**Kick-off: rail-mounted lifting robot for tote and carton racks**

Small warehouses ask us for a robot that runs along a rack aisle on rails, lifts to the shelf, and stores and fetches single loads on both sides. We would build about 60 a year, each to one customer's order. Tier heights differ from order to order, so a new height must not need new tooling.

**Loads**
- From 300 × 450 × 50 mm to 500 × 650 × 600 mm (width × depth × height).
- 30 kg in totes, 20 kg in cartons.

**Racks (given)**
- Aisle 900 mm clear between the rack's posts; rail bays 3.6 m long.
- Flat, closed shelves, 250 to 1,600 mm above the rails' seats. No load's top is above 1,800 mm.
- Loads stand at least 50 mm apart, near faces 400 to 440 mm from the aisle's centre. Each shelf has at least 150 mm of clear height.

**Supply (given)**
- Overhead conductor rail: 200 V three-phase and earth, four poles 14 mm apart. It faces down, 2,113 mm above the rails' seats and 360 mm off the aisle's centre.
- 3.7 kW continuous.

**Targets**
- 120 load moves an hour, with 10 m of travel to the load and 10 m onward.
- At most 1,800 mm long, because aisle ends are lost storage.
- At most 320 kg, including one bay of running rails, for the tier floors.
- A power failure or one broken suspension element must not drop the load.
- Controlled stop, then no torque (EN 60204-1, stop category 1). The aisle is fenced and its gates are interlocked.
- Dry hall, 5 to 35 °C.
- Parts and labour under €30,000 per vehicle, without rack and conductor rail.

Processes and suppliers are open.

The designer's answer:

## What the racks leave room for

The deepest load ends 440 + 650 = 1,090 mm from the aisle's centre, and something must get behind it. When centred, the same device must fit between stored loads 800 mm apart. Closed shelves leave no room underneath a load, but there are 50 mm beside it.

I allow 240 kg for the vehicle and 30 kg of load. Carriage and arms are estimated at 62 kg, so the lift holds 92 × 9.81 = 900 N. Dragging 30 kg at a friction of 0.4 takes 118 N.

## Main choices

| Question | Chosen | Rejected |
|---|---|---|
| Taking the load | Two arms beside it, with claws that pull it onto ledges | Forks: no space under the load. Suction: needs 118 N from any carton's face |
| Masts | Two, load between them | One: 900 N × 0.438 m = 394 N m, or 2 kN on rollers 196 mm apart |
| Lift drive | One gearmotor, a shaft tying both belts | Two gearmotors: a second motor, gearhead and drive strain the cost aim |
| Arm | Two moving stages of 390 mm each | One stage: 780 mm of travel on a 720 mm arm leaves no overlap |
| Frame | Sawn profiles on a cut deck | Welded tower: a new jig for each tier height |

## Arms that fit between two loads

The tips travel 780 mm each way and reach 360 + 780 = 1,140 mm, 50 mm behind the deepest load. What runs out is 35 mm thick. With 5 mm of play it takes 40 of the 50 mm. It stays between 7.5 and 135 mm above the shelf.

The middle stage carries a rack 716 mm long. One central pinion would lose it after 358 mm, short of the 390 needed. Two pinions 465 mm apart, tied by a toothed belt, hand it over. Two return belts per arm move the tip twice as far, and their steel cords feed the claw motors. At full reach each slide still overlaps by 345 + 360 − 390 = 315 mm.

A right- and left-hand ball screw sets the opening between 310 and 590 mm. The arms slide along a hexagon shaft, so one motor extends both at any opening; this also serves the cost aim.

## Force on each axis

| Axis | Needed | Available | Structure |
|---|---|---|---|
| Travel | 270 × 1.5 m/s² = 405 N; 237 N rms over 30 s | 4.8 × 3 × 2 × 0.94 / 0.0825 = 328 N rated, 985 peak; 4.3 m/s | Gear teeth: 1,625 / (20 × 2 × 0.34) = 119 MPa at peak |
| Lift | 900 N | 4.8 × 12 × 0.93 / 0.0382 = 1,400 N rated, 2,100 peak; 1 m/s | Brake holds 6 × 12 / 0.0382 = 1,880 N |
| Reach, at the middle stage | 2 × 118 = 236 N plus slide friction | 0.64 × 25 × 0.9 / 0.039 = 369 N rated, 550 peak | Rack teeth: 550 / (9.5 × 1.5 × 0.48) = 80 MPa |
| Opening | 28 kg × 2 m/s² = 56 N | 0.16 × 2π × 0.9 / 0.004 = 226 N | Brake holds 500 N |

The claws turn about the direction of pull, so their 0.5 N m motors don't carry it.

## Grip, stopping and a broken belt

One axle is driven. With half the weight on it, 405 / 1,324 N asks for a grip of 0.31; shifting weight raises this to an estimated 0.37. Polyurethane tyres should give that on dry rails, but it is still to be measured. Position comes from a bar code tape on the rack, so slip doesn't falsify it.

The rubber buffers take only 0.5 m/s. A safe speed monitor, with a switch for each aisle end, enforces that.

The lift brake sits in the gearmotor on the tie shaft, with no belt between them. Each mast has its own belt, and either holds the carriage. A lever switch at each belt stops the lift when a belt goes slack.

## Pieces, at 60 vehicles a year

| Family | Material | Process, and what it asks |
|---|---|---|
| Uprights, beams, stages, rails | Aluminium 6063-T6 | Extruded, sawn, drilled where needed: one section throughout |
| Deck, mast caps | Steel S235 | Laser-cut, caps folded |
| Black frames, carriage's brackets and tubes | Steel S235 | Laser-cut plates, folded brackets, sawn tubes; welded |
| Bearing plates, arm plates | Aluminium 6061-T6 | Laser-cut outline; seats and slots milled |
| Gear and belt cases | Aluminium 6061-T6 | Milled from flat bar, pockets open to one side |
| Shafts, axles | Steel C45 | Bright bar, turned only at seats |
| Gears, pinions | 42CrMo4 | Turned and hobbed |
| Slide strips | Acetal | Milled |
| Ledges, claws | Stainless 304 | Laser-cut; ledges folded |

A new tier height changes the saw length of uprights and cable guide, and of the bought belts, chain and cables. It needs no tool. Motors, drives, belts, bearings, guide rollers, ball screw and sensors are bought.

## Power to a moving carriage

Two four-pole shoes ride under the conductor rail. The travel and lift drives stand in a frame outside one mast, the power supply and controller outside the other; the lift motor sits under the near frame's upper part, which keeps the vehicle short. An energy chain beside the far mast feeds the carriage with 48 V, 24 V and CAN, and a small chain feeds each arm. The dry hall allows open frames.

## Building and servicing it

Deck, beams and uprights come first, then the lift shaft with its bearings, the frames, axles and wheels. Arms are built on the bench. The finished carriage is lowered between the masts before ties and caps close the top. The lift belts follow, then the collector and the cable guide. Eccentric studs set the guide rollers, and screws tension the belts.

## Check against the brief

| Target | Verdict |
|---|---|
| Load sizes | Met: opening 310 to 590 mm, 720 mm between claws, which close at most 36 mm above the shelf and so catch a 50 mm load |
| 30 kg | Lift and reach have the force by calculation; the slides' friction is to be tested |
| Shelves 250 to 1,600 mm | Met: 211 to 1,772 mm |
| Load tops to 1,800 mm | Met: the ties are at 2,020 mm |
| Aisle 900 mm | Met: 890 mm over the rails, and 766 mm over the carriage, which passes between loads 800 mm apart |
| 50 mm beside, 150 mm over a shelf | Met: 40 and 135 mm |
| Near faces 400 to 440 mm | Met: fetches to 440 mm, places at up to 420 mm |
| Conductor rail | Met: four carbons 14 mm apart touch it at 2,113 mm, 360 mm off the centre |
| 3.7 kW | Met on average: in 30 s, two starts take 2 × 2.0 kJ and two lifts of 1.35 m take 2 × 1.2 kJ, about 220 W; up to 480 W at 48 V and 192 W at 24 V come on top, before losses |
| 120 moves an hour | About 19 s each: 10.3 travelling, 4.8 reaching, 4 for the rest. To be tested |
| 1,800 mm long | Met: 1,610 mm over the wheels |
| 320 kg | 290 kg estimated; to be weighed |
| No dropped load | Power failure: the brake (1,880 N) holds the 900 N. Broken belt: the other (4,200 N) holds them; the rollers and brackets are still to be worked out and tested for that. Missed for the gearhead and the shaft's motor end, which have no second path: before release, a second brake must go on the shaft's far end, set by the shaft's own speed, with the deck cut out for it and the cables there re-laid. Its room above the tier floor and the jolt when both brakes close are to be worked out |
| Stop category 1 | Provided by ramps, torque cut-off and brakes; to be tested. Missed for the claw motors, whose 24 V stays on: before release, the safety relay must cut that too |
| 5 to 35 °C | To be tested |
| New height without tooling | Met |
| €30,000 | Not costed; one lift motor, one reach motor and sawn profiles serve it |

Trade-offs I accept, and work still open:
- A 600 mm load can't go above a shelf at 1,420 mm, because of the ties.
- With one belt broken, the carriage tilts against its rollers: 900 × 0.425 / 0.196 = 1,950 N. The rollers' rating and the brackets' bending must be worked out for that before release, and both are still to be tested with it.
- Belts and pinions have no guards and rely on the fence.
- The deck cools the braking resistor and may reach about 125 °C there, so cables keep clear. It would also burn a fitter's hand, so before release a perforated cover must keep hands off the hot area, whose spread and heat under the cover are to be measured.
- Mast sway is still to be measured.
- The model doesn't yet have the second brake, with its deck cut-out and re-laid cables, the claw motors' cut-off, or the perforated cover.

design.py (build123d, millimetres) builds the pieces and their assembly, and ends with product, the parts list, where each made piece names the folder of its shop programs. Its other words: bodies: what moves as one, the first standing still; joins: how the copies of a body hold; joints: a tree, each at 0 in the pose drawn; stops: copies that meet at the end of a range; couples: gears, screws, belts and cables; cables: drawn only; order: each copy with the way it comes from, and how far; show: about six seconds of the product at work; stands: false if it is held, hung or bolted down; mounted: what a wall, door or bench holds; carries: the load of its use; yearly: how many are made in a year; spec: the ratings, loads, sizes and flows of such a product; drives: what moves each axis; tools: tool points with their payload. Part 1 of 5:

FILE: design.py
"""Lifting shuttle: a rail-bound storage and retrieval robot with two masts and two telescopic arms.
X runs along the aisle, Y across it. The near end (+X) carries the travel and lift drives."""
import math
from collections import defaultdict
from contextlib import contextmanager
from functools import cache

from build123d import *


X, Y, Z, NX, NY, NZ = (1, 0, 0), (0, 1, 0), (0, 0, 1), (-1, 0, 0), (0, -1, 0), (0, 0, -1)
BOTH = (1, -1)
UP, DOWN = (Align.CENTER, Align.CENTER, Align.MIN), (Align.CENTER, Align.CENTER, Align.MAX)

# Stock: sheet gauges and plate in sixteenths of an inch
GA16, GA13, GA11 = 1.52, 2.28, 3.04
PL3, PL4, PL5, PL6, PL8, PL10, PL12 = 4.76, 6.35, 7.94, 9.53, 12.7, 15.88, 19.05
EDGE_BREAK = 0.3  # brushed onto the cut edges of pieces that are too long for the tumbler

# Standard parts
PITCH = {3: 0.5, 4: 0.7, 5: 0.8, 6: 1, 8: 1.25, 10: 1.5}
CLEAR = {3: 3.4, 4: 4.5, 5: 5.5, 6: 6.6, 8: 9, 10: 11}
CAP_HEAD = {3: (5.5, 2.5), 4: (7, 3), 5: (8.5, 4), 6: (10, 5), 8: (13, 6), 10: (16, 8)}  # ISO 4762: across, key
BUTTON_HEAD = {3: (5.7, 2), 4: (7.6, 2.5), 5: (9.5, 3), 6: (10.5, 4), 8: (14, 5)}  # ISO 7380: across, key
SUNK_HEAD = 2.24  # ISO 10642: head over thread
NUT = {4: (7, 3.2), 6: (10, 5.2), 8: (13, 6.8), 10: (16, 8.4)}  # ISO 4032: across flats, height
WELD_NUT = (11, 5)  # DIN 929 M6
BEARINGS = {6205: (25, 52, 15, 33.6), 6004: (20, 42, 12, 27), 6002: (15, 32, 9, 20.4), 6805: (25, 37, 7, 28.8), 608: (8, 22, 7, 12.5)}  # bore, outside, width, inner ring
KEYS = {"Key": (6, 36, 3.5, 2.8), "Long key": (6, 50, 3.5, 2.8), "Small key": (5, 32, 3, 2.3), "Wheel key": (8, 36, 4, 3.3), "Hub key": (8, 25, 4, 3.3)}
KEY, LONG_KEY, SMALL_KEY, WHEEL_KEY, HUB_KEY = KEYS.values()  # DIN 6885 A: width, length, depth in the shaft, depth in the hub
KEY_H, PINION_KEY = {5: 5, 6: 6, 8: 7}, (6, 22, 3.5, 2.8)
DOWEL, CASE_DOWEL, DOWEL_PRESS, DOWEL_HOLE = (4, 12), (6, 16), 0.02, (4.1, 8)  # ISO 2338
SERRATED = {5: (10, 5.3, 0.6), 8: (15, 8.4, 0.8)}  # DIN 6798 A: they bite through paint
BUFFER_D, BUFFER_H, BUFFER_STUD = 40, 40, 12
ROLLER_D, ROLLER_W, ROLLER_COLLAR, ROLLER_STUD, ECCENTRIC = 35, 14, 6, 14, 2
AT10 = dict(pitch=10, root=7.3, tip=5, depth=2.5, land=0.9, back=1.1, width=25, teeth=24, flange=80, flanged=BOTH, hub=(45, 10))  # ISO 17396 belts and their pulleys
AT5 = dict(pitch=5, root=3.6, tip=2.5, depth=1.2, land=0.6, back=0.9, width=25, teeth=30, flange=51, flanged=(1,), hub=(43, 8))
REACH_AT5 = {**AT5, "hub": (34, 8)}
LIFT_R = AT10["teeth"] * AT10["pitch"] / math.tau
BACKLASH, CENTRE_HOLE, BEARING_PRESS, GEAR_PRESS = 0.12, 4, 0.02, 0.03
JACK, JACK_BOLT, JACK_SCREW, JACK_GAP, TAKE_UP = (32, PL8), 10, 20, 5, 2  # a jack screw's block, and a belt's take-up each way

# Slotted profiles: half a slot, as (half width, depth)
CELL, CORE, SLOT_6 = 30, 6.8, [(3.1, 0), (3.1, 3), (8, 3), (8, 5), (3.8, 9.2)]
SMALL_CELL, SMALL_CORE, SLOT_5 = 20, 4.2, [(2.6, 0), (2.6, 1.8), (5.4, 1.8), (5.4, 3.2), (2.4, 6.3)]
SLOT_NUTS = {6: (17, 10.6, 5, 5.9, 0.9, SLOT_6[1][1]), 5: (12, 8, 3.3, 4.9, 0.5, SLOT_5[1][1])}  # length, width, body, rib width, rib, lip

# Rails
RAIL_L = 3600  # one bay of the aisle
RAIL_W, RAIL_H, RAIL_FLANGE, RAIL_FLANGE_T, GAUGE = 85, 65, 18, 8, 342
RAIL_LIP, RAIL_LIP_Z, RAIL_WALL, RAIL_TOP, RAIL_WEB = 14, 41, 4.5, 9, 43
RAIL_BOLTS = [-1500 + 600 * k for k in range(6)]
STOP_X, STOP_LEG, STOP_BOLT, STOP_BOLTS, STOP_BUFFER = 1720, 76.2, 45, (30, 63), (270, 45)

# Chassis; heights are measured from the top of the deck
DECK, DECK_T, DECK_HALF = 45, PL4, 320
FAR_END, NEAR_END = -755, 810
BEAM_Z = DECK - DECK_T - CELL / 2
LONG_L, LONG_X = NEAR_END - FAR_END - 2 * CELL, (NEAR_END + FAR_END) / 2
MAST_Y = 35
SIDE_BEAM_Y, INNER_BEAM_Y, END_BEAM_L, CROSS_X = 255, 140, 590, 378.5
WINDOW = (-CROSS_X + CELL / 2, CROSS_X - CELL / 2, -85, 250)
DECK_BOLT_X = (-660, -450, -270, 0, 270, 450, 660)
DECK_BOLT_Y = (-SIDE_BEAM_Y - CELL / 2, MAST_Y - INNER_BEAM_Y, MAST_Y + INNER_BEAM_Y, SIDE_BEAM_Y + CELL / 2)
END_BEAM_X, END_BOLT_Y = (FAR_END + CELL / 2, NEAR_END - CELL / 2), (-230, -150, 150, 230)
DUCT_X, DUCT_H, DUCT_LIP, DUCT_BOLT_X = (-390, 330), 20, 11, DECK_BOLT_X[2:5]
DUCT_BOND, DECK_EARTH, EDGE_TRIM = (135, DECK_BOLT_Y[1]), (620, 207), (130, 8, 1.5)
RESISTOR, RESISTOR_SPOT, DECK_WAY = (80, 210, 26), (615, 35), (692, 140, 26)  # under the deck, which cools it; no cable lies on the deck over it
END_SWITCH, END_SWITCH_SPOTS = (28, 40, 36), [(750, -45), (750, 115)]  # under the deck, each over the vane of one end of the aisle

# Wheels and their plates
WHEEL_D, RIM_D, TYRE_W, WHEEL_Y, WHEEL_BOSS, DISH_D, DISH = 165, 145, 30, 350, (48, 18), 120, 8
WHEEL_HOLES = (6, 20, 85)  # count, size, circle
AXLE_H, AXLE_IN, AXLE_BAR, AXLE_SEAT = RAIL_H + WHEEL_D / 2 - DECK, 60, 28.575, 25
AXLE_X = {1: NEAR_END - AXLE_IN, -1: FAR_END + AXLE_IN}
PLATE_Y, PLATE_T = 316, PL12
HUB_Y = WHEEL_Y + WHEEL_BOSS[1] + TYRE_W - DISH
AXLE_END, AXLE_SHOULDER, WHEEL_KEY_Y = HUB_Y - 0.5, PLATE_Y - BEARINGS[6205][2], (WHEEL_Y + HUB_Y) / 2
SPACER_D, AXLE_THREAD, AXLE_WASHER = 33, 20, (32, 8.4, 4)
WHEEL_PLATE = [(-AXLE_IN, 0, 0), (100, 0, 0), (100, 60), (40, 140), (-AXLE_IN, 140)]
DRIVE_PLATE = [(-AXLE_IN, 0, 0), (190, 0, 0), (190, 170), (125, 188), (-AXLE_IN, 188)]
PLATE_FEET, DRIVE_FEET, PLATE_DOWEL, POST_BOLT_H = (-35, 70), (-35, 70, 168), 20, (40, 110)
POST_T, POST_BEAM_BOLT = PL6, 255
CORNER_POST = [(222, -36), (296, -36), (296, 15), (PLATE_Y + 2, 15), (PLATE_Y + 2, 130), (222, 130)]
GUIDE_IN, GUIDE_Y, GUIDE_NOTCH, GUIDE_SET = 125, GAUGE - ROLLER_D / 2, (46, 28), 2
HOOK, HOOK_T, HOOK_BOLT, EAR = (56, 47, 19.5), PL6, 18, (70, 338)
GUARD, GUARD_T, GUARD_BOLT_H = [(-385, 35), (-270, 35), (-232, 150), (-232, 222), (-268, 222), (-290, 182), (-385, 182)], PL4, (60, 140)

# Travel drive: a 2:1 spur stage behind the drive wheel
TRAVEL_M, PINION_N, GEAR_N, GEAR_W, MESH_ANGLE = 2, 25, 50, 20, 25
MESH = TRAVEL_M * (PINION_N + GEAR_N) / 2
MOTOR_U, MOTOR_H = MESH * math.cos(math.radians(MESH_ANGLE)), AXLE_H + MESH * math.sin(math.radians(MESH_ANGLE))
CASE, CASE_T, CASE_DEEP, CASE_ROOM = (-AXLE_IN, 122, 42, 188), 38.1, 25, (55, 33)
CASE_BOLTS = [(-49, 177), (-49, 53), (111, 53), (112, 134)]
CASE_DOWELS, CASE_DOWEL_DEEP, CASE_NIPPLE = [(-30, 177), (92, 53)], 9, (-25, 135)
GEAR_Y, GEAR_HUB = 273, 8
PINION_HUB, PINION_PLAY, PINION_SCREW = (42, 10), 0.02, (5, 10)
SEAL, SEAL_LAND = (28, 40, 7), 22  # DIN 3760 A: shaft, bore, width
MESH_TURN = (180 / PINION_N - GEAR_N / PINION_N * math.remainder(MESH_ANGLE - 90, 360 / GEAR_N)) % (360 / PINION_N)
# Geared servo motors: flange, its thickness, bolt offset and size, pilot, shaft, gearhead and motor lengths
TRAVEL_MOTOR = dict(flange=100, plate=10, bolt=41, size=6, pilot=60, shaft=(22, 36), head=50, motor=135)
REACH_MOTOR = dict(flange=64, plate=8, bolt=25, size=5, pilot=52, shaft=(14, 38), head=115, motor=95)
GAP_MOTOR = dict(flange=40, plate=6, bolt=16.3, size=4, pilot=30, shaft=(8, 21), head=0, motor=128)
LIFT_MOTOR = dict(flange=115, size=8, pilot=36, hollow=30, wheel=(70, 15, 45), offset=160, housing=(48, 65, 63), head=70, motor=178, body=84)  # its offset stage and hollow shaft

# Position reader at the far end
READER_POST_X, READER_POST_Y, READER_POST, READER_POST_T, READER_FOOT = -550, -304, (80, 36, 235), PL3, (56, 36, 17, 24)
READER, READER_X, READER_H, READER_BOLTS = (115, 70, 40), -568, 202, [(2, 22), (2, -22), (34, 0)]

# Masts; widths are measured from the middle of the mast
MAST_L, MAST_IN, MAST_OUT, MAST_GAP, MAST_HALF = 1995, 388, 488, 60, 120
LEG_Y, FLANGE_X = MAST_GAP + CELL, MAST_OUT - CELL
MAST_CORES = [(473, 105), (473, 75), (438, 75), (403, 75)]
CAP_CORES, MAST_THREAD = [MAST_CORES[0], MAST_CORES[2], MAST_CORES[3]], 22
MAST_DOWELS = [(403, 84.5), (463.5, 105)]
CAP_T, CAP_IN, CAP_SKIRT = PL3, 350, 50
TIE_Y, TIE_H = LEG_Y - SMALL_CELL / 2, MAST_L - SMALL_CELL / 2
KNEE, KNEE_R, KNEE_TIE_BOLTS, KNEE_MAST_BOLTS = (325, 452, 70), 48, (337, 372), (20, 55)

# Lift
SHAFT_H, SHAFT_BAR, SHAFT_SEAT, SHAFT_X = 26, 22.225, 20, (-456, 542)
BELT_X, BELT_C = 425, 1860
BLOCK, BLOCK_T, BLOCK_BOLT, BLOCK_DOWEL = (90, 55), PL12, 35, 25
SHAFT_SHOULDER = CROSS_X - BLOCK_T / 2
OUTER_BLOCK_X = SHAFT_X[0] + BEARINGS[6004][2] - BLOCK_T / 2  # each pulley has a bearing on either side
MOTOR_PLATE_X, MOTOR_PLATE_T, MOTOR_PLATE, MOTOR_PLATE_BOLT = 473, PL10, (112, 210), 47  # between the uprights
LIFT_MOTOR_HOLES = [(s * 22, h) for s in BOTH for h in (80, 186)]
PULLEY_SLOT, GEARHEAD_SLOT = (36, 92), (MAST_OUT, 556, 44)
FORK_W, FORK_T, FORK_SLOT, FORK_UP, FORK_ROOM, FORK_DOWN, FORK_BOLT = 48, 36, 35, 69, 47, 18, 12
LOW_BUFFER_X, TOP_BUFFER_X = 420, 372
BELT_SWITCH, BELT_SWITCH_H = (28, 40, 26), 292  # in each mast, on the black frame's back; it trips when the belt is slack or broken
BELT_LEVER, BELT_ROLLER = (60, 10, 3, 3), (16, 14, 6)  # reach along the belt, width, thickness, gap; the roller's diameter, width and pin

# Black frames
FRAME_HALF, FRAME_H, FRAME_T, FRAME_LEG, FRAME_ARM, FRAME_MID = 87, 563, PL3, 45, 35, 269
FRAME_L = {1: 244, -1: 181}
FRAME_IN, FRAME_WINDOW, FRAME_CURVES = FRAME_HALF - FRAME_T, (90, 30, 523), (70, 20, 45)
FRAME_BOLTS = [(s * MAST_CORES[1][1], h) for s in BOTH for h in (330, 500)]
FRAME_FOOT_BOLT, FRAME_INLET, FRAME_HATCH = 25, (34, 40), (52, 70, 8)
PANEL_X, PANEL_FOOT, PANEL_SLOT, PANEL_WAY = 186, 244, (540, 120, 24), (60, 442, 26)
WALL_H = (300, 515)  # the wall between the two servo drives
# Electrical units: (width, height, depth) and where each stands, as (across, height)
DRIVE_UNIT, DRIVE_X, FAR_UNIT, FAR_Y, UNIT_H = (160, 176, 58), {1: 88, -1: 98}, (64, 176, 118), 36, 412
DRIVE_PLUGS = {"mains": (-62, 1, 20, 56), "link": (-36, 1, 14, 44), "stop": (-14, 1, 10, 32), "inputs": (6, 1, 10, 32),  # across, upper or lower edge, width, length
               "motor": (-62, -1, 20, 56), "encoder": (-36, -1, 14, 44), "bus in": (-14, -1, 12, 32), "bus out": (6, -1, 12, 32), "resistor": (28, -1, 14, 32)}
PLUG_EDGE, PLUG_H = 78, 18
BREAKER, BREAKER_SPOT = (52, 66, 56), (-16, 474)
CONTACTOR, CONTACTOR_SPOT = (27, 66, 52), (27, 474)
FILTER, FILTER_SPOT = (60, 90, 48), (-6, 372)
STOP_BUTTON, STOP_BUTTON_SPOT = (50, 42, 44), (0, 278)
MONITOR, RELAY, RADIO, SIDE_SPOTS = (40, 56, 40), (40, 56, 66), (40, 56, 66), (338, 422, 506)
IO_BLOCK, IO_SPOT = (36, 100, 26), 365
DATA_LINK, DATA_LINK_SPOT = (60, 44, 70), (55, 150)
UNIT_TAB, UNIT_TAB_T = 12, 2
EARTH_RING, EARTH_SLEEVE = (9.5, 5.3, 0.8), (4.9, 7.3, 17.8)  # ring terminal M5; its sleeve's size, start and end

# Current collector, cable guide and sensors
BOOM_Y, BOOM_H, BOOM_WASHER, BOOM_BOLTS = (-92, 383), 1932, (15, 5.3, 2), (MAST_Y - MAST_CORES[0][1], MAST_Y + MAST_CORES[0][1])
HANGER_Y, HANGER_W, HANGER_UP, HANGER_OUT, HANGER_BOLT = 345, 90, 84, 50, 15
BAR_X, BAR_L, BAR_Y, SHOE, SHOE_X = 505, 296, 360, (82, 56, 22), 102
SHOE_BASE, CARBON, POLE_PITCH = 14, (52, 40, 9), 14  # four carbons side by side, for a conductor rail of four poles at 14 mm
GUIDE, GUIDE_WALL, GUIDE_AT, GUIDE_H = (76.2, 25.4), 3.175, 307, (1035, 1960)
STRAP_Y, STRAP_W, STRAP_T, STRAP_H, STRAP_BOLTS = (95, 345), 26, PL5, (1075, 1905, 252), (MAST_Y + 75, MAST_Y + 105, 287, 322)
SADDLE_Y, SADDLE_W, SADDLE_TOP, SADDLE_R, SADDLE_TAIL = 292, 84, 132, 38, 42
CABLE_CLAMP, CABLE_CLAMP_WAYS, CABLE_CLAMP_H = (-12, 19, 16, 17), [(10.5, 11.2), (-8, 4.4)], (780, 1250, 1720)
# The energy chains' end pieces, as (width, length, height); the lift's chain stands beside the far mast
CHAIN_END, CHAIN_TAB, CHAIN_BOLTS, CHAIN_Y, CHAIN_MOUTH = (36, 30, 22), (16, 3), [(8, -38), (-8, -38)], 304.5, 235
CHAIN_LEADS = [(-5, 8), (5, 6)]  # power and CAN lie side by side, as (across, diameter), so that each bears the chain's R50
CHAIN_BRACKET, CHAIN_BRACKET_BOLTS = (40, 42), [(12, 68), (-12, 68)]
SMALL_CHAIN_END, SMALL_CHAIN_EARS, SMALL_CHAIN_BOLTS = (15, 12, 11), (30, 2), [(11.5, -6), (-11.5, -6)]
SMALL_CHAIN_H, SMALL_CHAIN_X, SMALL_CHAIN_Y = 10, 112, {1: 210, -1: 230}  # each arm's chain, R38, has a lane of its own, so that their bends pass at the narrowest gap
CHAIN_TRAY, CHAIN_TRAY_T = (260, 170, 258), GA13  # length, and its edges across the aisle
GROMMET_LIP, GROMMET_WALL, LEDGE_WAY = 1.5, 3, 14
SENSOR, TOP_SENSOR_H = (28, 28, 22), 1868
LOAD_LENS = (12, 14)  # across, and how far it stands from the sensor's back

# Carriage; heights are measured from its underside
CARRIAGE = DECK + 1044
BRACKET_X, BRACKET_T, BRACKET_HALF, BRACKET_H, BRACKET_R = 379, PL3, 171, 256, 6
CHEEK_LONG, CHEEK_SHORT, CHEEK_EARS, BRACKET_ARCH = 500, 436, ((480, 18, 42), (454, 212, 240)), (110, 30)
TUBE, TUBE_WALL, TUBE_Y = (50.8, 38.1), 3.175, 130
WEB_ROLLER_H, CHEEK_ROLLER_H = (95, 235), (30, 226)
WEB_ROLLER_Y, CHEEK_ROLLER_X = LEG_Y + ROLLER_D / 2, FLANGE_X - ROLLER_D / 2
ROLLER_POST, ROLLER_POST_THREAD = (22.225, 48), (8, 18)  # hexagon bar: a spanner turns it, and its eccentric roller with it
CLAMP_H, CLAMP_L, CLAMP_W, CLAMP_T, CLAMP_BOLTS, CLAMP_BLOCK_T, CLAMP_BLOCK_BOLT = 112, 160, 50, 15, (17, 55), PL10, 25
JOIST, JOIST_X = (PL12, 38.1), 367.5
JOIST_H = TUBE[1] + JOIST[1] / 2
CROSS_Y, CROSS_L, CROSS_WALL = 350, 824, 6
JOIST_L, CROSS_TOP = 2 * CROSS_Y - CELL, TUBE[1] + 2 * CELL
SHELF_SENSOR_X = -352
OVERHANG_X, OVERHANG_H = 385, 170  # each of two beams passes the ends of both arms and the load

# Arm gap: miniature profile rail 15 and a right- and left-hand ball screw 12 x 4
GAP, GAP_STROKE = 295, 140
GAP_RAIL, GAP_RAIL_L, GAP_RAIL_PITCH, GAP_BLOCK, GAP_BLOCK_BOLTS = (15, 10), 198, 40, (58.8, 32, 16), (25, 25)
GAP_BLOCK_X = GAP + 73
GAP_RAIL_X = GAP_BLOCK_X - GAP_STROKE / 2
GAP_RAIL_BOLTS = [GAP_RAIL_PITCH * k for k in range(-2, 3)]
GAP_STOP = (10, 12)
GAP_STOPS = [s * (GAP_STROKE + GAP_BLOCK[0] + GAP_STOP[0]) / 2 for s in BOTH]
SCREW_Y, SCREW_D, SCREW_LEAD, SCREW_END, NUT_BODY, NUT_FLANGE, NUT_PCD, NUT_ANGLES = -165, 12, 4, 392, (24, 30), (40, 30, 10), 32, (0, 180, 225, 315)
MOUNT, MOUNT_L, MOUNT_BOLT, MOUNT_SINK = (52, 44), 38.1, 21, 8.1
COUPLING, COUPLING_GAP, COUPLING_SCREWS = (20, 24), 4, (4, 20)
JUNCTION, JUNCTION_Y = (30, 70, 26), 256

# Arms; thicknesses are measured outward from the face of the tip stage
ARM_L, STAGE = 720, 390
TIP_T, TIP_H, POD, POD_TOP, CLAW_A, CLAW_H = 6, (152, 261), 26, 180, 13, 167
POD_BORE, POD_SEAT, TIP_SEAM = 21, (22.03, 96), (183, 4, 1)
STRIP_H, STRIP_L, STRIP_T, STRIP_HEAD, STRIP_NECK, STRIP_HEAD_T = 208, 690, PL8, 44, 32, 6
STRIP_BOLTS = [-300 + 100 * k for k in range(7)]
STRIP_SINK, LUG_Y, LUG_H, LUG_HOLE, LUG_GROOVE = (10, 7.7), 335, 5.75, 7.5, (9.525, 4.2)
GROOVE_END = STAGE - LUG_Y - (LUG_GROOVE[0] - CAP_HEAD[4][0]) / 2
MID_A, MID_HALF, MID_WEB, MID_H, MID_PLAY, FIN, FIN_FOOT = 22, 13, 3, 26, 0.25, 4, 138
PLATE_A, ARM_T, ARM_H, ARM_STEP = 2 * MID_A - TIP_T, PL6, (60, 261), (332, 116)
ARM_OUT = PLATE_A + ARM_T
ARM_TAB, ARM_SLOT = (54, 40, 14), (226, 177, 160, 10)
GUSSET_T, GUSSET_L, GUSSET_TOP, GUSSET_NECK, FOOT_T, FOOT_W = PL6, 67, 255, 16, PL4, 34
GUSSET_FOOT = CROSS_TOP + GAP_BLOCK[2] + FOOT_T
GUSSET_BOLT_H, GUSSET_FOOT_BOLTS = (150, 222), (22, 50)
RIB_Y, RIB_L, RIB_H, RIB_NECK, RIB_BOLT_H = -150, 60, (82, 212), 42, (135, 160)
ARM_SENSOR, ARM_SENSOR_SPOT = (22, 40, 16), (-225, 229.5)
ARM_SENSOR_NOSE, MAGNET = 6, (3, 2)
LEDGE_A, LEDGE_TOP, LEDGE_FOOT, LEDGE_HALF, LEDGE_T = (-104, -75, 17), 126, 76, 332, GA13  # its top is level with the shelf; all that runs out lies 7.5 higher or more
LEDGE_POST_D, LEDGE_POST_THREAD, LEDGE_POST_Y = 15.875, (6, 15), (-300, -120, 120, 300)
LEDGE_TAB = (-118, 32)  # it carries the end of the arm's energy chain
LEDGE_POST_L = PLATE_A - LEDGE_A[1] - LEDGE_T
WIRE_DUCT, WIRE_DUCT_PITCH, WIRE_DUCT_BOLTS, WIRE_DUCT_A = (380, 20, 40), 18, (-135, 135), -92
BOARD, BOARD_T, BOARD_BOLTS, BOARD_H, BOARD_GAP = (120, 48), 1.6, (110, 38), 94, 5
BOARD_HOLE, BOARD_PLUGS = 3.2, (52.5, (30, -16.5))  # the claws' plugs at the ends, the sensor's at the lower edge

# Reach drive
HEX, HEX_Y, HEX_H, HEX_END, HEX_PLAY = 15.875, -231.5, 96, (-430, 352), 0.15
ARM_BELT_C = 465
BACK_Y = HEX_Y + ARM_BELT_C  # the middle of the slots in which the housings sit; the front one lies against its slot's inner end
RACK_M, RACK_PINION_N, RACK_T, RACK_TOP, RACK_BOLT_H, RACK_BACKLASH = 1.5, 52, PL6, 150.96, 144.5, 0.3
RACK_LEAD_IN = 0.6  # off the tip of the first tooth at each end
RACK_R = RACK_M * RACK_PINION_N / 2
RACK_A, RACK_BOLTS = MID_A + MID_HALF - FIN - RACK_T, [-325 + 130 * k for k in range(6)]
SLEEVE_D, SLEEVE_SEAT, SLEEVE_A, SLEEVE_COLLAR, SLEEVE_RELIEF, SLEEVE_KEY_A, CLIP = 25, 30, (-17, 62.5), 28.6, (19, 38), -1, (23.9, 1.3)
ARM_BELT_A = RACK_A - 15
HOUSING, HOUSING_A, HOUSING_FLANGE, HOUSING_BOLTS, HOUSING_LIP, SCREW_SLOT = 44, (32, 59), (68, 9), (9, 26.5), 34, {4: 4.763, 5: 5.556}
REACH_C, REACH_HALF, REACH_H, REACH_PLATE_T, REACH_FOOT_BOLT = 75, 40, (62, 208), PL8, (22, 50)
REACH_CASE_T, REACH_CASE_DEEP, REACH_ROOM, REACH_BELT_X, REACH_KEY_X = 50.8, 42, 29, -414.5, -411
REACH_CASE_BOLTS, REACH_SIGHT = [(s * 34.5, h) for s in BOTH for h in (88, 171)], 20
# Two return belts AT3 x 10 in each arm move the tip; their steel cords, in two groups each, feed the claws
SHEAVE_Y, SHEAVE_R, SHEAVE_W, SHEAVE_FLANGE, SHEAVE_STEP, SHEAVE_SINK, RETURN_BELT_T = 345, 11.5, 12.4, 25.5, 13.5, 4, 1.9
BELT_END, BELT_END_BOLTS, TIP_END_Y, PLATE_END_Y, END_TAKE_UP, LUG_T = (84, 12, 9), (32, 67), 140, 261, 3, PL3
MID_TOP = STRIP_H + MID_H
RETURN_H = {1: MID_TOP + 7, -1: MID_TOP + 7 + SHEAVE_STEP}

# Claws
CLAW_T, CLAW_L, CLAW_R, CLAW_W = PL5, 65, 12.5, 7
CLAW_PIN, CLAW_COLLAR, CLAW_BUSH, CLAW_MOTOR, CLAW_SHAFT = 10, (18, 10), (22, 24), (22, 62), (4, 9)
CLAW_PLAY, SPRING_PIN = 0.2, (3, 24)
LEAD_Y, LEAD_D, LEAD_WAY, LEAD_HOLE, LEAD_BUSH = 245, 1, (6.35, 3), (10, 7), (6.95, 6.2, 5)
CLAW_MOTOR_Y = ARM_L / 2 - CLAW_BUSH[1] - CLAW_COLLAR[1] - 2

# Strokes from buffer to buffer
LIFT = [DECK + BUFFER_H - CARRIAGE, DECK + MAST_L - ROLLER_POST[1] - BUFFER_H - CARRIAGE - BRACKET_H]
LIFT_SWITCH_H = CARRIAGE - DECK + LIFT[1] + CHEEK_EARS[0][2] - 50  # it sees the bracket's lower ear 50 before the buffer, which leaves room to brake from full speed
TRAVEL = [BUFFER_H + POST_T - STOP_X - FAR_END, STOP_X - BUFFER_H - POST_T - NEAR_END]


def at(origin, z=Z, x=None):
    """A place: its origin, and the ways in which its z and x point."""
    return Location(Plane(origin, x_dir=x or (Y if z[0] else X), z_dir=z))


def drill(points, way, d, depth):
    """Holes that open toward `way` at the points."""
    with Locations(*[at(p, way) for p in points]):
        Cylinder(d / 2, depth, align=DOWN, mode=Mode.SUBTRACT)


def tap(points, way, size, depth):
    """Blind threads, with the tap drill's hole three pitches deeper."""
    drill(points, way, size, depth)
    drill(points, way, round(size - PITCH[size] + 0.01, 1), depth + 3 * PITCH[size])


def countersink(points, way, size, depth):
    drill(points, way, CLEAR[size], depth)
    head = SUNK_HEAD * size / 2 + 0.1
    with Locations(*[at(p, way) for p in points]):
        Cone(CLEAR[size] / 2, head, head - CLEAR[size] / 2, align=DOWN, mode=Mode.SUBTRACT)


def seat(point, way, d, depth):
    """A bearing seat or pilot bore with its lead-in."""
    drill([point], way, d, depth)
    with Locations(at(point, way)):
        Cone(d / 2, d / 2 + 0.5, 0.5, align=DOWN, mode=Mode.SUBTRACT)


def break_edges(sheet, t):
    """Chamfers both faces of a sheet, flat or folded, along its cuts."""
    cuts = sheet.faces().filter_by(lambda f: f.area < f.outer_wire().length * t / 2)
    rims = [edge for face in cuts for edge in face.edges()]
    chamfer([edge for edge in rims if rims.count(edge) == 1], EDGE_BREAK)


def break_ends(bar):
    """Chamfers both sawn ends of a profile along Z, all but its round cores."""
    chamfer([edge for edge in bar.faces().filter_by(Plane.XY).edges() if not edge.is_closed], EDGE_BREAK)


def centre_hole(point, way):
    with Locations(at(point, way)):
        Cone(0, CENTRE_HOLE / 2, CENTRE_HOLE / 2, align=DOWN, mode=Mode.SUBTRACT)


def keyway(z, radius, size=KEY, way=X):
    """The seat of a parallel key in a shaft along Z."""
    w, length, depth, _ = size
    with BuildSketch(Plane(Vector(way) * (radius - depth) + (0, 0, z), x_dir=Z, z_dir=way)) as slot:
        SlotOverall(length, w)
    extrude(slot.sketch, amount=w, mode=Mode.SUBTRACT)


def slots(points, w, travel, depth, rotation=0):
    """Slots down from the points, in which a screw or spigot moves so far each way."""
    with BuildSketch(Plane.XY.offset(points[0][2])) as shape:
        with Locations(*[p[:2] for p in points]):
            SlotCenterToCenter(2 * travel, w, rotation=rotation)
    extrude(shape.sketch, amount=-depth, mode=Mode.SUBTRACT)


def hub_keyway(radius, length, size=KEY):
    Box(radius + size[3], size[0], 2 * length, align=(Align.MIN, Align.CENTER, Align.CENTER), mode=Mode.SUBTRACT)


def on(points, z):
    return [(x, y, z) for x, y in points]


def corners(x, y):
    return [(i * x, j * y) for i in BOTH for j in BOTH]


def unit_holes(size, spot):
    return [(spot[0], spot[1] + s * (size[1] + UNIT_TAB) / 2) for s in BOTH]


def circle_of(radius, angles):
    return [(radius * math.cos(math.radians(a)), radius * math.sin(math.radians(a))) for a in angles]


def box(x0, x1, y0, y1):
    return [(x0, y0), (x1, y0), (x1, y1), (x0, y1)]


def outline(points, radius=0):
    """A polygon; a point's third number, or else the radius, rounds its corner."""
    turning = sum(a[0] * b[1] - a[1] * b[0] for a, b in zip(points, [*points[1:], points[0]]))
    with BuildSketch(mode=Mode.PRIVATE) as shape:
        Polygon(*[p[:2] for p in (points if turning > 0 else points[::-1])], align=None)
        for p in points:
            if r := (p[2] if len(p) > 2 else radius):
                fillet(shape.vertices().sort_by_distance((*p[:2], 0))[0], r)
    return shape.sketch


def folded(points, t, radius):
    """The section of a bent sheet whose middle runs through the points."""
    line = [Vector(*p) for p in points]
    ways = [(b - a).normalized() for a, b in zip(line, line[1:])]
    sides = []
    for side in BOTH:
        out = [Vector(-w.Y, w.X) * (side * t / 2) for w in ways]
        bends = [(p + a + b, radius if side * u.cross(w).Z > 0 else radius + t) for p, a, b, u, w in zip(line[1:], out, out[1:], ways, ways[1:])]
        sides.append([(p.X, p.Y, r) for p, r in [(line[0] + out[0], 0), *bends, (line[-1] + out[-1], 0)]])
    return outline(sides[0] + sides[1][::-1])


def turned(profile):
    """The half section of a turned piece about Z, from (radius, z) points."""
    return Plane.XZ * outline(profile)


def slotted(shape, grooves, cores, voids=(), form=SLOT_6, core=CORE):
    """An extruded section. A slot is (x, y, angle); at 0 it opens toward +Y."""
    with BuildSketch(mode=Mode.PRIVATE) as section:
        add(outline(shape, 1.5))
        with Locations(*[Location((x, y, 0), angle) for x, y, angle in grooves]):
            add(outline([(w, -d) for w, d in form] + [(-w, -d) for w, d in form[::-1]]), mode=Mode.SUBTRACT)
        with Locations(*cores):
            Circle(core / 2, mode=Mode.SUBTRACT)
        for void in voids:
            add(outline(void), mode=Mode.SUBTRACT)
    return section.sketch


def between_cores(x, y):
    """The void between two cores that lie side by side along X."""
    return [(x + u, y + v) for u, v in [(9, -3.8), (9, 3.8), (4, 9), (4, 12), (-4, 12), (-4, 9), (-9, 3.8), (-9, -3.8), (-4, -9), (-4, -12), (4, -12), (4, -9)]]


def single_section(cell=CELL, form=SLOT_6, core=CORE):
    h = cell / 2
    return slotted(box(-h, h, -h, h), [(0, h, 0), (-h, 0, 90), (0, -h, 180), (h, 0, 270)], [(0, 0)], form=form, core=core)


def small_section():
    return single_section(SMALL_CELL, SLOT_5, SMALL_CORE)


def double_section(rail_seat=False):
    """30 x 60; with a rail seat the +X face is a closed wall."""
    h = CELL / 2
    grooves = [(s * h, h, 0) for s in BOTH] + [(s * h, -h, 180) for s in BOTH] + [(-CELL, 0, 90)] + [(CELL, 0, 270)] * (not rail_seat)
    room = [box(CELL - CROSS_WALL - 3.2, CELL - CROSS_WALL, -4, 4)] * rail_seat
    return slotted(box(-CELL, CELL, -h, h), grooves, [(h, 0), (-h, 0)], [between_cores(0, 0), *room])


def gear_section(module, teeth):
    """Involute teeth, 20 degrees, with a tooth on +X."""
    pitch = module * teeth / 2
    base, tip, root = pitch * math.cos(math.radians(20)), pitch + module, pitch - 1.25 * module
    roll = lambda r: math.tan(a := math.acos(min(base / r, 1))) - a
    half = lambda r: (math.pi * module - BACKLASH) / (4 * pitch) + roll(pitch) - roll(r)
    start = max(base, root)
    point = lambda r, a: (r * math.cos(a), r * math.sin(a))
    edges = []
    for k in range(teeth):
        a, step = k * math.tau / teeth, math.tau / teeth
        rise, fall = ([point(r, a + s * half(r)) for r in (start, pitch, tip)] for s in (-1, 1))
        edges += [Edge.make_three_point_arc(*rise), Edge.make_line(rise[2], fall[2]), Edge.make_three_point_arc(*fall[::-1])]
        gap = [fall[0], *([point(root, a + half(start)), point(root, a + step - half(start))] if start > root else []), point(start, a + step - half(start))]
        edges += [Edge.make_line(p, q) for p, q in zip(gap, gap[1:])]
    return Face(Wire(edges))


# ---------------------------------------------------------------- Rails and chassis

def rail_section():
    inside = RAIL_LIP + RAIL_WALL
    with BuildSketch(mode=Mode.PRIVATE) as section:
        add(outline([(0, RAIL_LIP_Z), (RAIL_LIP, RAIL_LIP_Z), (RAIL_LIP, 0), (RAIL_W + RAIL_FLANGE, 0), (RAIL_W + RAIL_FLANGE, RAIL_FLANGE_T), (RAIL_W, RAIL_FLANGE_T), (RAIL_W, RAIL_H), (0, RAIL_H)], 1))
        roof, web = RAIL_H - RAIL_TOP, RAIL_WEB - RAIL_WALL / 2
        add(outline([(RAIL_WALL, RAIL_LIP_Z + RAIL_WALL), (inside, RAIL_LIP_Z + RAIL_WALL), (inside, RAIL_WALL), (web, RAIL_WALL), (web, roof), (RAIL_WALL, roof)], 1), mode=Mode.SUBTRACT)
        add(outline(box(web + RAIL_WALL, RAIL_W - RAIL_WALL, RAIL_WALL, roof), 1), mode=Mode.SUBTRACT)
    return section.sketch


@cache
def make_rail():
    with BuildPart() as rail:
        extrude(rail_section(), amount=RAIL_L / 2, both=True)
        break_ends(rail)
        drill([(RAIL_W + RAIL_FLANGE / 2, RAIL_FLANGE_T, z) for z in RAIL_BOLTS], Y, CLEAR[8], RAIL_FLANGE_T)
        drill([(u, RAIL_H, s * (STOP_X + STOP_BOLT)) for u in STOP_BOLTS for s in BOTH], Y, 6, RAIL_TOP)
    return rail.part


STOP_HOLES = [(STOP_BOLT, PL4, s * (GAUGE + u)) for u in STOP_BOLTS for s in BOTH]


@cache
def make_end_stop():
    with BuildPart() as stop:
        extrude(outline([(0, 0), (STOP_LEG, 0), (STOP_LEG, PL4), (PL4, PL4), (PL4, STOP_LEG), (0, STOP_LEG)]), amount=GAUGE + RAIL_W, both=True)
        break_ends(stop)
        drill(STOP_HOLES, Y, CLEAR[6], PL4)
        drill([(0, STOP_BUFFER[1], s * STOP_BUFFER[0]) for s in BOTH], NX, 8, PL4)
    return stop.part


BEAM_BOLTS = {y: [x for x in DECK_BOLT_X if not (WINDOW[0] < x < WINDOW[1] and WINDOW[2] < y < WINDOW[3])] for y in DECK_BOLT_Y}
MAST_FEET = [(i * x, MAST_Y + j * y) for i, j in corners(1, 1) for x, y in MAST_CORES]
WHEEL_FEET = {(i, j): [(AXLE_X[i] - i * u, j * (PLATE_Y - PLATE_T / 2)) for u in (DRIVE_FEET if (i, j) == (1, -1) else PLATE_FEET)] for i, j in corners(1, 1)}
GUIDES = [(AXLE_X[i] - i * GUIDE_IN, j * GUIDE_Y) for i, j in corners(1, 1)]
HOOK_BOLTS = [(x - math.copysign(HOOK_BOLT, x * y), y) for x, y in GUIDES]
MOTOR_PLATE_FEET = [(MOTOR_PLATE_X + MOTOR_PLATE_T / 2, MAST_Y + s * MOTOR_PLATE_BOLT) for s in BOTH]
FRAME_FEET = {i: [(i * (MAST_OUT + FRAME_L[i] - (FRAME_LEG + FRAME_T) / 2), MAST_Y + s * FRAME_FOOT_BOLT) for s in BOTH] for i in BOTH}
LOW_BUFFERS = [(x, MAST_Y + y) for x, y in corners(LOW_BUFFER_X, BRACKET_HALF - BRACKET_T / 2)]
READER_FEET = [(READER_POST_X + s * READER_FOOT[2], READER_POST_Y + READER_FOOT[3]) for s in BOTH]
OUTER_BLOCK_FEET = [(OUTER_BLOCK_X, MAST_Y + s * BLOCK_BOLT) for s in BOTH]
DECK_DOWELS = ([(i * x, MAST_Y + j * y) for i, j in corners(1, 1) for x, y in MAST_DOWELS] + [(s * CROSS_X, MAST_Y - s * BLOCK_DOWEL) for s in BOTH]
               + [(AXLE_X[i] - i * PLATE_DOWEL, j * (PLATE_Y - PLATE_T / 2)) for i, j in corners(1, 1)])
DECK_UNITS = [("Braking resistor", RESISTOR, RESISTOR_SPOT)] + [("End switch", END_SWITCH, spot) for spot in END_SWITCH_SPOTS]


@cache
def make_deck(brushed=True):
    with BuildPart() as deck:
        with BuildSketch():
            add(outline(box(FAR_END, NEAR_END, -DECK_HALF, DECK_HALF), 3))
            with Locations(*[(x, 0) for x, y in GUIDES if y > 0]):  # ears for the side rollers
                RectangleRounded(EAR[0], 2 * EAR[1], 8)
            add(outline(box(*WINDOW), 6), mode=Mode.SUBTRACT)
            with Locations(*[(x, MAST_Y) for x in (-BELT_X, BELT_X)]):
                RectangleRounded(*PULLEY_SLOT, 4, mode=Mode.SUBTRACT)
            add(outline(box(*GEARHEAD_SLOT[:2], MAST_Y - GEARHEAD_SLOT[2], MAST_Y + GEARHEAD_SLOT[2]), 4), mode=Mode.SUBTRACT)
            for points, d in ((GUIDES, CLEAR[8]), (HOOK_BOLTS, CLEAR[6])):  # the side rollers are set to the rails' gauge
                with Locations(*points):
                    SlotCenterToCenter(2 * GUIDE_SET, d, rotation=90, mode=Mode.SUBTRACT)
        extrude(amount=DECK_T)
        if brushed:
            break_edges(deck, DECK_T)
        into_beams = [(x, y) for y, row in BEAM_BOLTS.items() for x in row] + [(x, y) for x in END_BEAM_X for y in END_BOLT_Y]
        drill(on(into_beams + OUTER_BLOCK_FEET + [(x, MAST_Y + y) for x, y in corners(CROSS_X, BLOCK_BOLT)], DECK_T), Z, CLEAR[6], DECK_T)
        drill(on(MAST_FEET + sum(WHEEL_FEET.values(), []) + MOTOR_PLATE_FEET + sum(FRAME_FEET.values(), []), DECK_T), Z, CLEAR[8], DECK_T)
        drill(on(LOW_BUFFERS, DECK_T), Z, 8, DECK_T)
        drill(on(READER_FEET, DECK_T), Z, 6, DECK_T)
        drill(on([DECK_EARTH, DUCT_BOND], DECK_T), Z, 5, DECK_T)  # earth screws; their threads and the terminal's seat stay free of paint
        drill(on([p for _, size, spot in DECK_UNITS for p in unit_holes(size, spot)], DECK_T), Z, 4, DECK_T)
        drill(on(DECK_DOWELS, DECK_T), Z, DOWEL[0] - DOWEL_PRESS, DECK_T)
        drill([(*DECK_WAY[:2], DECK_T)], Z, DECK_WAY[2], DECK_T)
    return deck.part


def beam(section, length):
    with BuildPart() as bar:
        extrude(section, amount=length / 2, both=True)
    return bar.part


@cache
def make_side_beam():
    return beam(double_section(), LONG_L)


@cache
def make_inner_beam():
    return beam(single_section(), LONG_L)


@cache
def make_end_beam():
    return beam(single_section(), END_BEAM_L)


@cache
def make_mast_beam():
    return beam(single_section(), 2 * INNER_BEAM_Y - CELL)


@cache
def make_deck_duct(brushed=True):
    a, b, t = DECK_BOLT_Y[0], DECK_BOLT_Y[1], GA16
    hat = [(a - DUCT_LIP, t / 2), (a + DUCT_LIP + t, t / 2), (a + DUCT_LIP + t, DUCT_H - t / 2), (b - DUCT_LIP - t, DUCT_H - t / 2), (b - DUCT_LIP - t, t / 2), (b + DUCT_LIP, t / 2)]
    with BuildPart() as duct:
        extrude(Plane.YZ.offset(DUCT_X[0]) * folded(hat, t, t), amount=DUCT_X[1] - DUCT_X[0])
        if brushed:
            break_edges(duct, t)
        drill([(x, y, t) for x in DUCT_BOLT_X for y in (a, b)], Z, CLEAR[6], t)
        drill([(*DUCT_BOND, t)], Z, CLEAR[5], t)
    return duct.part


def bearing_plate(shape, feet, hand):
    """A plate that carries an axle's bearing; hand 1 has the middle of the vehicle toward +X."""
    with BuildPart() as plate:
        extrude(outline([(hand * p[0], *p[1:]) for p in shape], 3), amount=PLATE_T)
        seat((0, AXLE_H, PLATE_T), Z, BEARINGS[6205][1] - BEARING_PRESS, BEARINGS[6205][2])
        drill([(0, AXLE_H, PLATE_T)], Z, BEARINGS[6205][1] - 6, PLATE_T)
        tap([(hand * u, 0, PLATE_T / 2) for u in feet], NY, 8, 16)
        drill([(hand * PLATE_DOWEL, 0, PLATE_T / 2)], NY, *DOWEL_HOLE)
        tap([(-hand * AXLE_IN, h, PLATE_T / 2) for h in POST_BOLT_H], (-hand, 0, 0), 6, 12)
    return plate.part


@cache
def make_wheel_plate():
    return bearing_plate(WHEEL_PLATE, PLATE_FEET, 1)


@cache
def make_link_plate():
    """The wheel plate at the near end, with a lug for the data link."""
    u, h = DATA_LINK_SPOT
    shape = [*WHEEL_PLATE[:2], (WHEEL_PLATE[1][0], h + 38), (u - 36, h + 38), (u - 36, WHEEL_PLATE[3][1], 8), WHEEL_PLATE[4]]
    with BuildPart() as plate:
        add(bearing_plate(shape, PLATE_FEET, 1))
        tap(on(unit_holes(DATA_LINK, DATA_LINK_SPOT), 0), NZ, 4, 9)
    return plate.part


@cache
def make_mirrored_wheel_plate():
    with BuildPart() as plate:
        add(mirror(make_wheel_plate(), about=Plane.YZ, mode=Mode.PRIVATE))
    return plate.part


@cache
def make_drive_plate():
    (a, b), h = (GUIDE_IN + s * GUIDE_NOTCH[0] / 2 for s in (-1, 1)), GUIDE_NOTCH[1]
    with BuildPart() as plate:
        add(bearing_plate([DRIVE_PLATE[0], (a, 0, 0), (a, h, 8), (b, h, 8), (b, 0, 0), *DRIVE_PLATE[1:]], DRIVE_FEET, -1))
        drill([(-u, h, PLATE_T) for u, h in CASE_BOLTS], Z, CLEAR[6], PLATE_T)
        drill([(-u, h, PLATE_T) for u, h in CASE_DOWELS], Z, CASE_DOWEL[0] + DOWEL_PRESS, PLATE_T)
        tap([(-DRIVE_PLATE[1][0], h, PLATE_T / 2) for h in GUARD_BOLT_H], NX, 6, 12)
    return plate.part


POST_HOLES = [(PLATE_Y - PLATE_T / 2, h) for h in POST_BOLT_H] + [(POST_BEAM_BOLT, BEAM_Z - DECK)]


@cache
def make_corner_post():
    with BuildPart() as post:
        extrude(outline(CORNER_POST, 3), amount=POST_T)
        drill(on(POST_HOLES, POST_T), Z, CLEAR[6], POST_T)
    return post.part


GUARD_HOLES, GUARD_SENSOR = [(-PLATE_Y + PLATE_T / 2, h) for h in GUARD_BOLT_H], (-250, 194)


@cache
def make_wheel_guard():
    with BuildPart() as guard:
        extrude(outline(GUARD, 4), amount=GUARD_T)
        drill(on(GUARD_HOLES, GUARD_T), Z, CLEAR[6], GUARD_T)
        drill(on(unit_holes(SENSOR, GUARD_SENSOR), GUARD_T), Z, 4, GUARD_T)
    return guard.part


@cache
def make_hook():
    """Reaches under the rail's lip, so that the vehicle can't lift off."""
    with BuildPart() as hook:
        extrude(outline(box(-HOOK[0] / 2 - 4, HOOK[0] / 2 - 8, -HOOK[2], HOOK[1] - HOOK[2]), 4), amount=HOOK_T)
        drill([(0, 0, HOOK_T)], Z, 8, HOOK_T)
        drill([(-HOOK_BOLT, 0, HOOK_T)], Z, 6, HOOK_T)
    return hook.part


READER_HOLES = [(READER_X - READER_POST_X + u, 0, READER_H + v) for u, v in READER_BOLTS]


@cache
def make_reader_post():
    (w, d, h), t = READER_POST, READER_POST_T
    rise = 2 * t + 4  # the foot's bend lies below the side flanges
    with BuildPart() as post:
        extrude(Plane.XY.offset(rise) * folded([(-w / 2 + t / 2, d), (-w / 2 + t / 2, t / 2), (w / 2 - t / 2, t / 2), (w / 2 - t / 2, d)], t, t), amount=h - rise)
        extrude(Plane.YZ * folded([(t / 2, rise), (t / 2, t / 2), (READER_FOOT[1], t / 2)], t, t), amount=READER_FOOT[0] / 2, both=True)
        drill([(s * READER_FOOT[2], READER_FOOT[3], t) for s in BOTH], Z, CLEAR[6], t)
        drill(READER_HOLES, NY, CLEAR[5], t)
    return post.part


# ---------------------------------------------------------------- Travel drive

def shaft_profile(bar, d, start, shoulders, end):
    """A shaft that is turned to d outside its two shoulders."""
    r, c = d / 2, 1
    return [(0, start), (r - c, start), (r, start + c), (r, shoulders[0]), (bar / 2, shoulders[0]), (bar / 2, shoulders[1]), (r, shoulders[1]), (r, end - c), (r - c, end), (0, end)]


AXLE_SHOULDERS = {"idle": (-AXLE_SHOULDER, AXLE_SHOULDER), "drive": (-GEAR_Y, AXLE_SHOULDER)}
AXLE_KEYS = {"idle": [(s * WHEEL_KEY_Y, WHEEL_KEY) for s in BOTH]}
AXLE_KEYS["drive"] = [*AXLE_KEYS["idle"], (-(GEAR_Y + AXLE_SHOULDER) / 2, HUB_KEY)]


def axle(kind):
    with BuildPart() as shaft:
        revolve(turned(shaft_profile(AXLE_BAR, AXLE_SEAT, -AXLE_END, AXLE_SHOULDERS[kind], AXLE_END)))
        if kind == "drive":  # the land for the gear case's seal, with its lead-in
            revolve(turned([(SEAL[0] / 2 - 0.5, -GEAR_Y), (AXLE_BAR, -GEAR_Y), (AXLE_BAR, SEAL_LAND - GEAR_Y), (SEAL[0] / 2, SEAL_LAND - GEAR_Y), (SEAL[0] / 2, 1.5 - GEAR_Y)]), mode=Mode.SUBTRACT)
        for z, size in AXLE_KEYS[kind]:
            keyway(z, AXLE_SEAT / 2, size)
        for s in BOTH:
            tap([(0, 0, s * AXLE_END)], (0, 0, s), 8, AXLE_THREAD)
    return shaft.part


@cache
def make_drive_axle():
    return axle("drive")


@cache
def make_idle_axle():
    return axle("idle")


@cache
def make_wheel():
    (boss, rise), r, rim = WHEEL_BOSS, AXLE_SEAT / 2 + 0.01, RIM_D / 2
    top = rise + TYRE_W
    with BuildPart() as wheel:
        revolve(turned([(r, 0), (boss / 2, 0), (boss / 2, rise), (rim, rise), (rim, top - 1), (rim - 1, top), (DISH_D / 2, top), (DISH_D / 2, top - DISH), (r + 0.5, top - DISH), (r, top - DISH - 0.5)]))
        with Locations((0, 0, top)), PolarLocations(WHEEL_HOLES[2] / 2, WHEEL_HOLES[0], 30):
            Hole(WHEEL_HOLES[1] / 2)
        hub_keyway(AXLE_SEAT / 2, top, WHEEL_KEY)
    return wheel.part


@cache
def make_wheel_spacer():
    with BuildPart() as spacer:
        Cylinder(SPACER_D / 2, WHEEL_Y - PLATE_Y, align=UP)
        Hole(AXLE_SEAT / 2 + 0.25)
    return spacer.part


@cache
def make_axle_gear():
    with BuildPart() as gear:
        extrude(gear_section(TRAVEL_M, GEAR_N), amount=GEAR_W)
        Cylinder(BEARINGS[6205][3] / 2, GEAR_W + GEAR_HUB, align=UP)
        seat((0, 0, GEAR_W + GEAR_HUB), Z, AXLE_SEAT - GEAR_PRESS, GEAR_W + GEAR_HUB)
        seat((0, 0, 0), NZ, AXLE_SEAT - GEAR_PRESS, GEAR_W)
        hub_keyway(AXLE_SEAT / 2, GEAR_W + GEAR_HUB, HUB_KEY)
    return gear.part

@cache
def make_motor_pinion():
    """It slides onto the gearhead's keyed shaft, so that no press force reaches the gearhead's bearings; a set screw in its hub holds it."""
    (hub, length), shaft = PINION_HUB, TRAVEL_MOTOR["shaft"][0]
    with BuildPart() as gear:
        extrude(gear_section(TRAVEL_M, PINION_N), amount=GEAR_W)
        Cylinder(hub / 2, length, align=DOWN)
        seat((0, 0, -length), NZ, shaft + PINION_PLAY, GEAR_W + length)
        hub_keyway(shaft / 2, GEAR_W, PINION_KEY)
        drill([(0, hub / 2, -length / 2)], Y, PINION_SCREW[0], hub / 2)
    return gear.part


def hull(a, ra, b, rb):
    """The outline of a belt round two circles."""
    a, b = Vector(*a), Vector(*b)
    way = (b - a).normalized()
    lean = math.degrees(math.acos((ra - rb) / (b - a).length))
    p, q = (way.rotate(Axis.Z, s * lean) for s in BOTH)
    return Face(Wire([Edge.make_three_point_arc(a + p * ra, a - way * ra, a + q * ra), Edge.make_line(a + q * ra, b + q * rb),
                      Edge.make_three_point_arc(b + q * rb, b + way * rb, b + p * rb), Edge.make_line(b + p * rb, a + p * ra)]))


@cache
def make_gear_case():
    motor = (-MOTOR_U, MOTOR_H)
    with BuildPart() as case:
        extrude(outline(box(-CASE[1], -CASE[0], *CASE[2:]), 5), amount=CASE_T)
        extrude(Plane.XY.offset(CASE_T) * hull((0, AXLE_H), CASE_ROOM[0], motor, CASE_ROOM[1]), amount=CASE_DEEP, dir=NZ, mode=Mode.SUBTRACT)
        drill([(0, AXLE_H, CASE_T)], Z, SEAL[1] - 6, CASE_T)
        seat((0, AXLE_H, CASE_T - CASE_DEEP), Z, SEAL[1], SEAL[2] + 0.5)
        drill([(-CASE_NIPPLE[0], CASE_NIPPLE[1], 0)], NZ, 6, CASE_T - CASE_DEEP)
        drill([(-u, h, CASE_T) for u, h in CASE_DOWELS], Z, CASE_DOWEL[0] - DOWEL_PRESS, CASE_DOWEL_DEEP + 3)
        drill([(*motor, CASE_T)], Z, TRAVEL_MOTOR["pilot"] + 0.04, CASE_T)
        tap([(-u, h, CASE_T) for u, h in CASE_BOLTS], Z, 6, 13)
        tap([(motor[0] + x, motor[1] + y, 0) for x, y in corners(TRAVEL_MOTOR["bolt"], TRAVEL_MOTOR["bolt"])], NZ, 6, 12)
    return case.part


# ---------------------------------------------------------------- Masts and lift

def upright_section():
    """L-shaped, with plain tracks on the leg's side and on the flange's inner face. The origin is the outer corner by the belt."""
    here = lambda x, y: (x - MAST_OUT, y - MAST_GAP)
    a, b, c, d = (here(*p) for p in MAST_CORES)
    leg, wide = MAST_IN - MAST_OUT, MAST_HALF - MAST_GAP
    shape = [(leg, 0), (0, 0), (0, wide), (-CELL, wide), (-CELL, CELL), (leg, CELL)]
    grooves = [(0, a[1], 270), (0, b[1], 270), (a[0], wide, 0), (b[0], 0, 180), (c[0], 0, 180), (d[0], 0, 180), (c[0], CELL, 0), (leg, d[1], 90)]
    across = [(a[0] + v, CELL + u) for u, v in between_cores(0, 0)]
    voids = [between_cores((b[0] + c[0]) / 2, b[1] - 0), between_cores((c[0] + d[0]) / 2, b[1]), [(max(x, -CELL + 8), y) for x, y in across if x > -CELL + 4]]
    return slotted(shape, grooves, [a, b, c, d], voids)


@cache
def make_upright():
    with BuildPart() as upright:
        extrude(upright_section(), amount=MAST_L / 2, both=True)
        for s in BOTH:
            drill([(x - MAST_OUT, y - MAST_GAP, s * MAST_L / 2) for x, y in MAST_CORES], (0, 0, s), 8, MAST_THREAD)
            drill([(x - MAST_OUT, y - MAST_GAP, s * MAST_L / 2) for x, y in MAST_DOWELS], (0, 0, s), *DOWEL_HOLE)
    return upright.part


CAP_HOLES = [(x, s * y) for x, y in CAP_CORES for s in BOTH]
FORK_HOLES = [(BELT_X + s * FORK_BOLT, 0) for s in BOTH]


@cache
def make_mast_cap():
    skirt = MAST_OUT + 1.5 * CAP_T
    with BuildPart() as cap:
        extrude(Plane.XZ * folded([(CAP_IN, CAP_T / 2), (skirt, CAP_T / 2), (skirt, -CAP_SKIRT)], CAP_T, CAP_T), amount=MAST_HALF, both=True)
        drill(on(CAP_HOLES + FORK_HOLES + [(TOP_BUFFER_X, 0)], CAP_T), Z, CLEAR[8], CAP_T)
    return cap.part


@cache
def make_top_tie():
    return beam(small_section(), 2 * MAST_IN)


KNEE_TIE_HOLES, KNEE_MAST_HOLES = [(x, -SMALL_CELL / 2) for x in KNEE_TIE_BOLTS], [(MAST_CORES[2][0], -h) for h in KNEE_MAST_BOLTS]


@cache
def make_tie_knee():
    x0, x1, drop = KNEE
    with BuildPart() as knee:
        extrude(outline([(x0, 0), (x1, 0), (x1, -drop), (MAST_IN, -drop), (MAST_IN, -SMALL_CELL, KNEE_R - 2), (x0, -SMALL_CELL)], 2), amount=GA11)
        drill(on(KNEE_TIE_HOLES, GA11), Z, CLEAR[4], GA11)
        drill(on(KNEE_MAST_HOLES, GA11), Z, CLEAR[6], GA11)
    return knee.part


GEARHEAD_X = MOTOR_PLATE_X + MOTOR_PLATE_T
SHAFT_KEYS = [(s * (BELT_X - AT10["hub"][1] / 2), KEY) for s in BOTH] + [(SHAFT_X[1] - 2 - LONG_KEY[1] / 2, LONG_KEY)]


@cache
def make_lift_shaft():
    with BuildPart() as shaft:
        revolve(turned(shaft_profile(SHAFT_BAR, SHAFT_SEAT, SHAFT_X[0], (-SHAFT_SHOULDER, SHAFT_SHOULDER), SHAFT_X[1])))
        for z, size in SHAFT_KEYS:
            keyway(z, SHAFT_SEAT / 2, size)
        for z, way in zip(SHAFT_X, (NZ, Z)):
            centre_hole((0, 0, z), way)
    return shaft.part


@cache
def make_bearing_block():
    w, h = BLOCK
    with BuildPart() as block:
        extrude(outline([(-w / 2, 0), (w / 2, 0), (w / 2, h, 3), (-w / 2, h, 3)]), amount=BLOCK_T)
        seat((0, SHAFT_H, BLOCK_T), Z, BEARINGS[6004][1] - BEARING_PRESS, BEARINGS[6004][2])
        drill([(0, SHAFT_H, BLOCK_T)], Z, BEARINGS[6004][1] - 5, BLOCK_T)
        drill([(s * BLOCK_BOLT, h, BLOCK_T / 2) for s in BOTH], Y, CLEAR[6], h)
        drill([(BLOCK_DOWEL, 0, BLOCK_T / 2)], NY, *DOWEL_HOLE)
    return block.part


LIFT_MOTOR_H = SHAFT_H + LIFT_MOTOR["offset"]


@cache
def make_lift_motor_plate():
    """The hole behind the bearing's seat takes the gearhead's spigot."""
    t, (w, h) = MOTOR_PLATE_T, MOTOR_PLATE
    with BuildPart() as plate:
        extrude(outline([(-w / 2, 0), (w / 2, 0), (w / 2, h, 24), (-w / 2, h, 24)]), amount=t)
        seat((0, SHAFT_H, t), Z, BEARINGS[6004][1] - BEARING_PRESS, BEARINGS[6004][2])
        drill([(0, SHAFT_H, t)], Z, LIFT_MOTOR["pilot"] + 0.04, t)
        drill(on(LIFT_MOTOR_HOLES, t), Z, CLEAR[8], t)
        tap([(s * MOTOR_PLATE_BOLT, 0, t / 2) for s in BOTH], NY, 8, 16)
    return plate.part


@cache
def make_idler_fork():
    w, slot = FORK_W / 2, FORK_SLOT / 2
    with BuildPart() as fork:
        extrude(outline([(-w, -FORK_DOWN), (-slot, -FORK_DOWN), (-slot, FORK_ROOM, 7), (slot, FORK_ROOM, 7), (slot, -FORK_DOWN), (w, -FORK_DOWN), (w, FORK_UP), (-w, FORK_UP)], 1), amount=FORK_T)
        drill([(w, 0, FORK_T / 2)], X, 10.1, FORK_W)
        tap([(s * FORK_BOLT, FORK_UP, FORK_T / 2) for s in BOTH], Y, 8, 14)
    return fork.part


# ---------------------------------------------------------------- Black frames, collector and cable guide

def side_spot(end, h):
    return (FRAME_L[end] - FRAME_LEG / 2, h)


def frame_side(end, holes, brushed):
    length, leg, mid, top = FRAME_L[end], FRAME_L[end] - FRAME_LEG, FRAME_MID + FRAME_ARM, FRAME_H - FRAME_T
    low, crook, high = FRAME_CURVES
    with BuildPart() as side:
        extrude(outline([(leg, 0), (length, 0), (length, top), (0, top), (0, FRAME_H - FRAME_ARM), (leg, FRAME_H - FRAME_ARM, high), (leg, mid, crook), (0, mid), (0, FRAME_MID), (leg, FRAME_MID, low)]), amount=FRAME_T)
        if brushed:
            break_edges(side, FRAME_T)
        drill(on(holes, FRAME_T), Z, 4, FRAME_T)
    return side.part
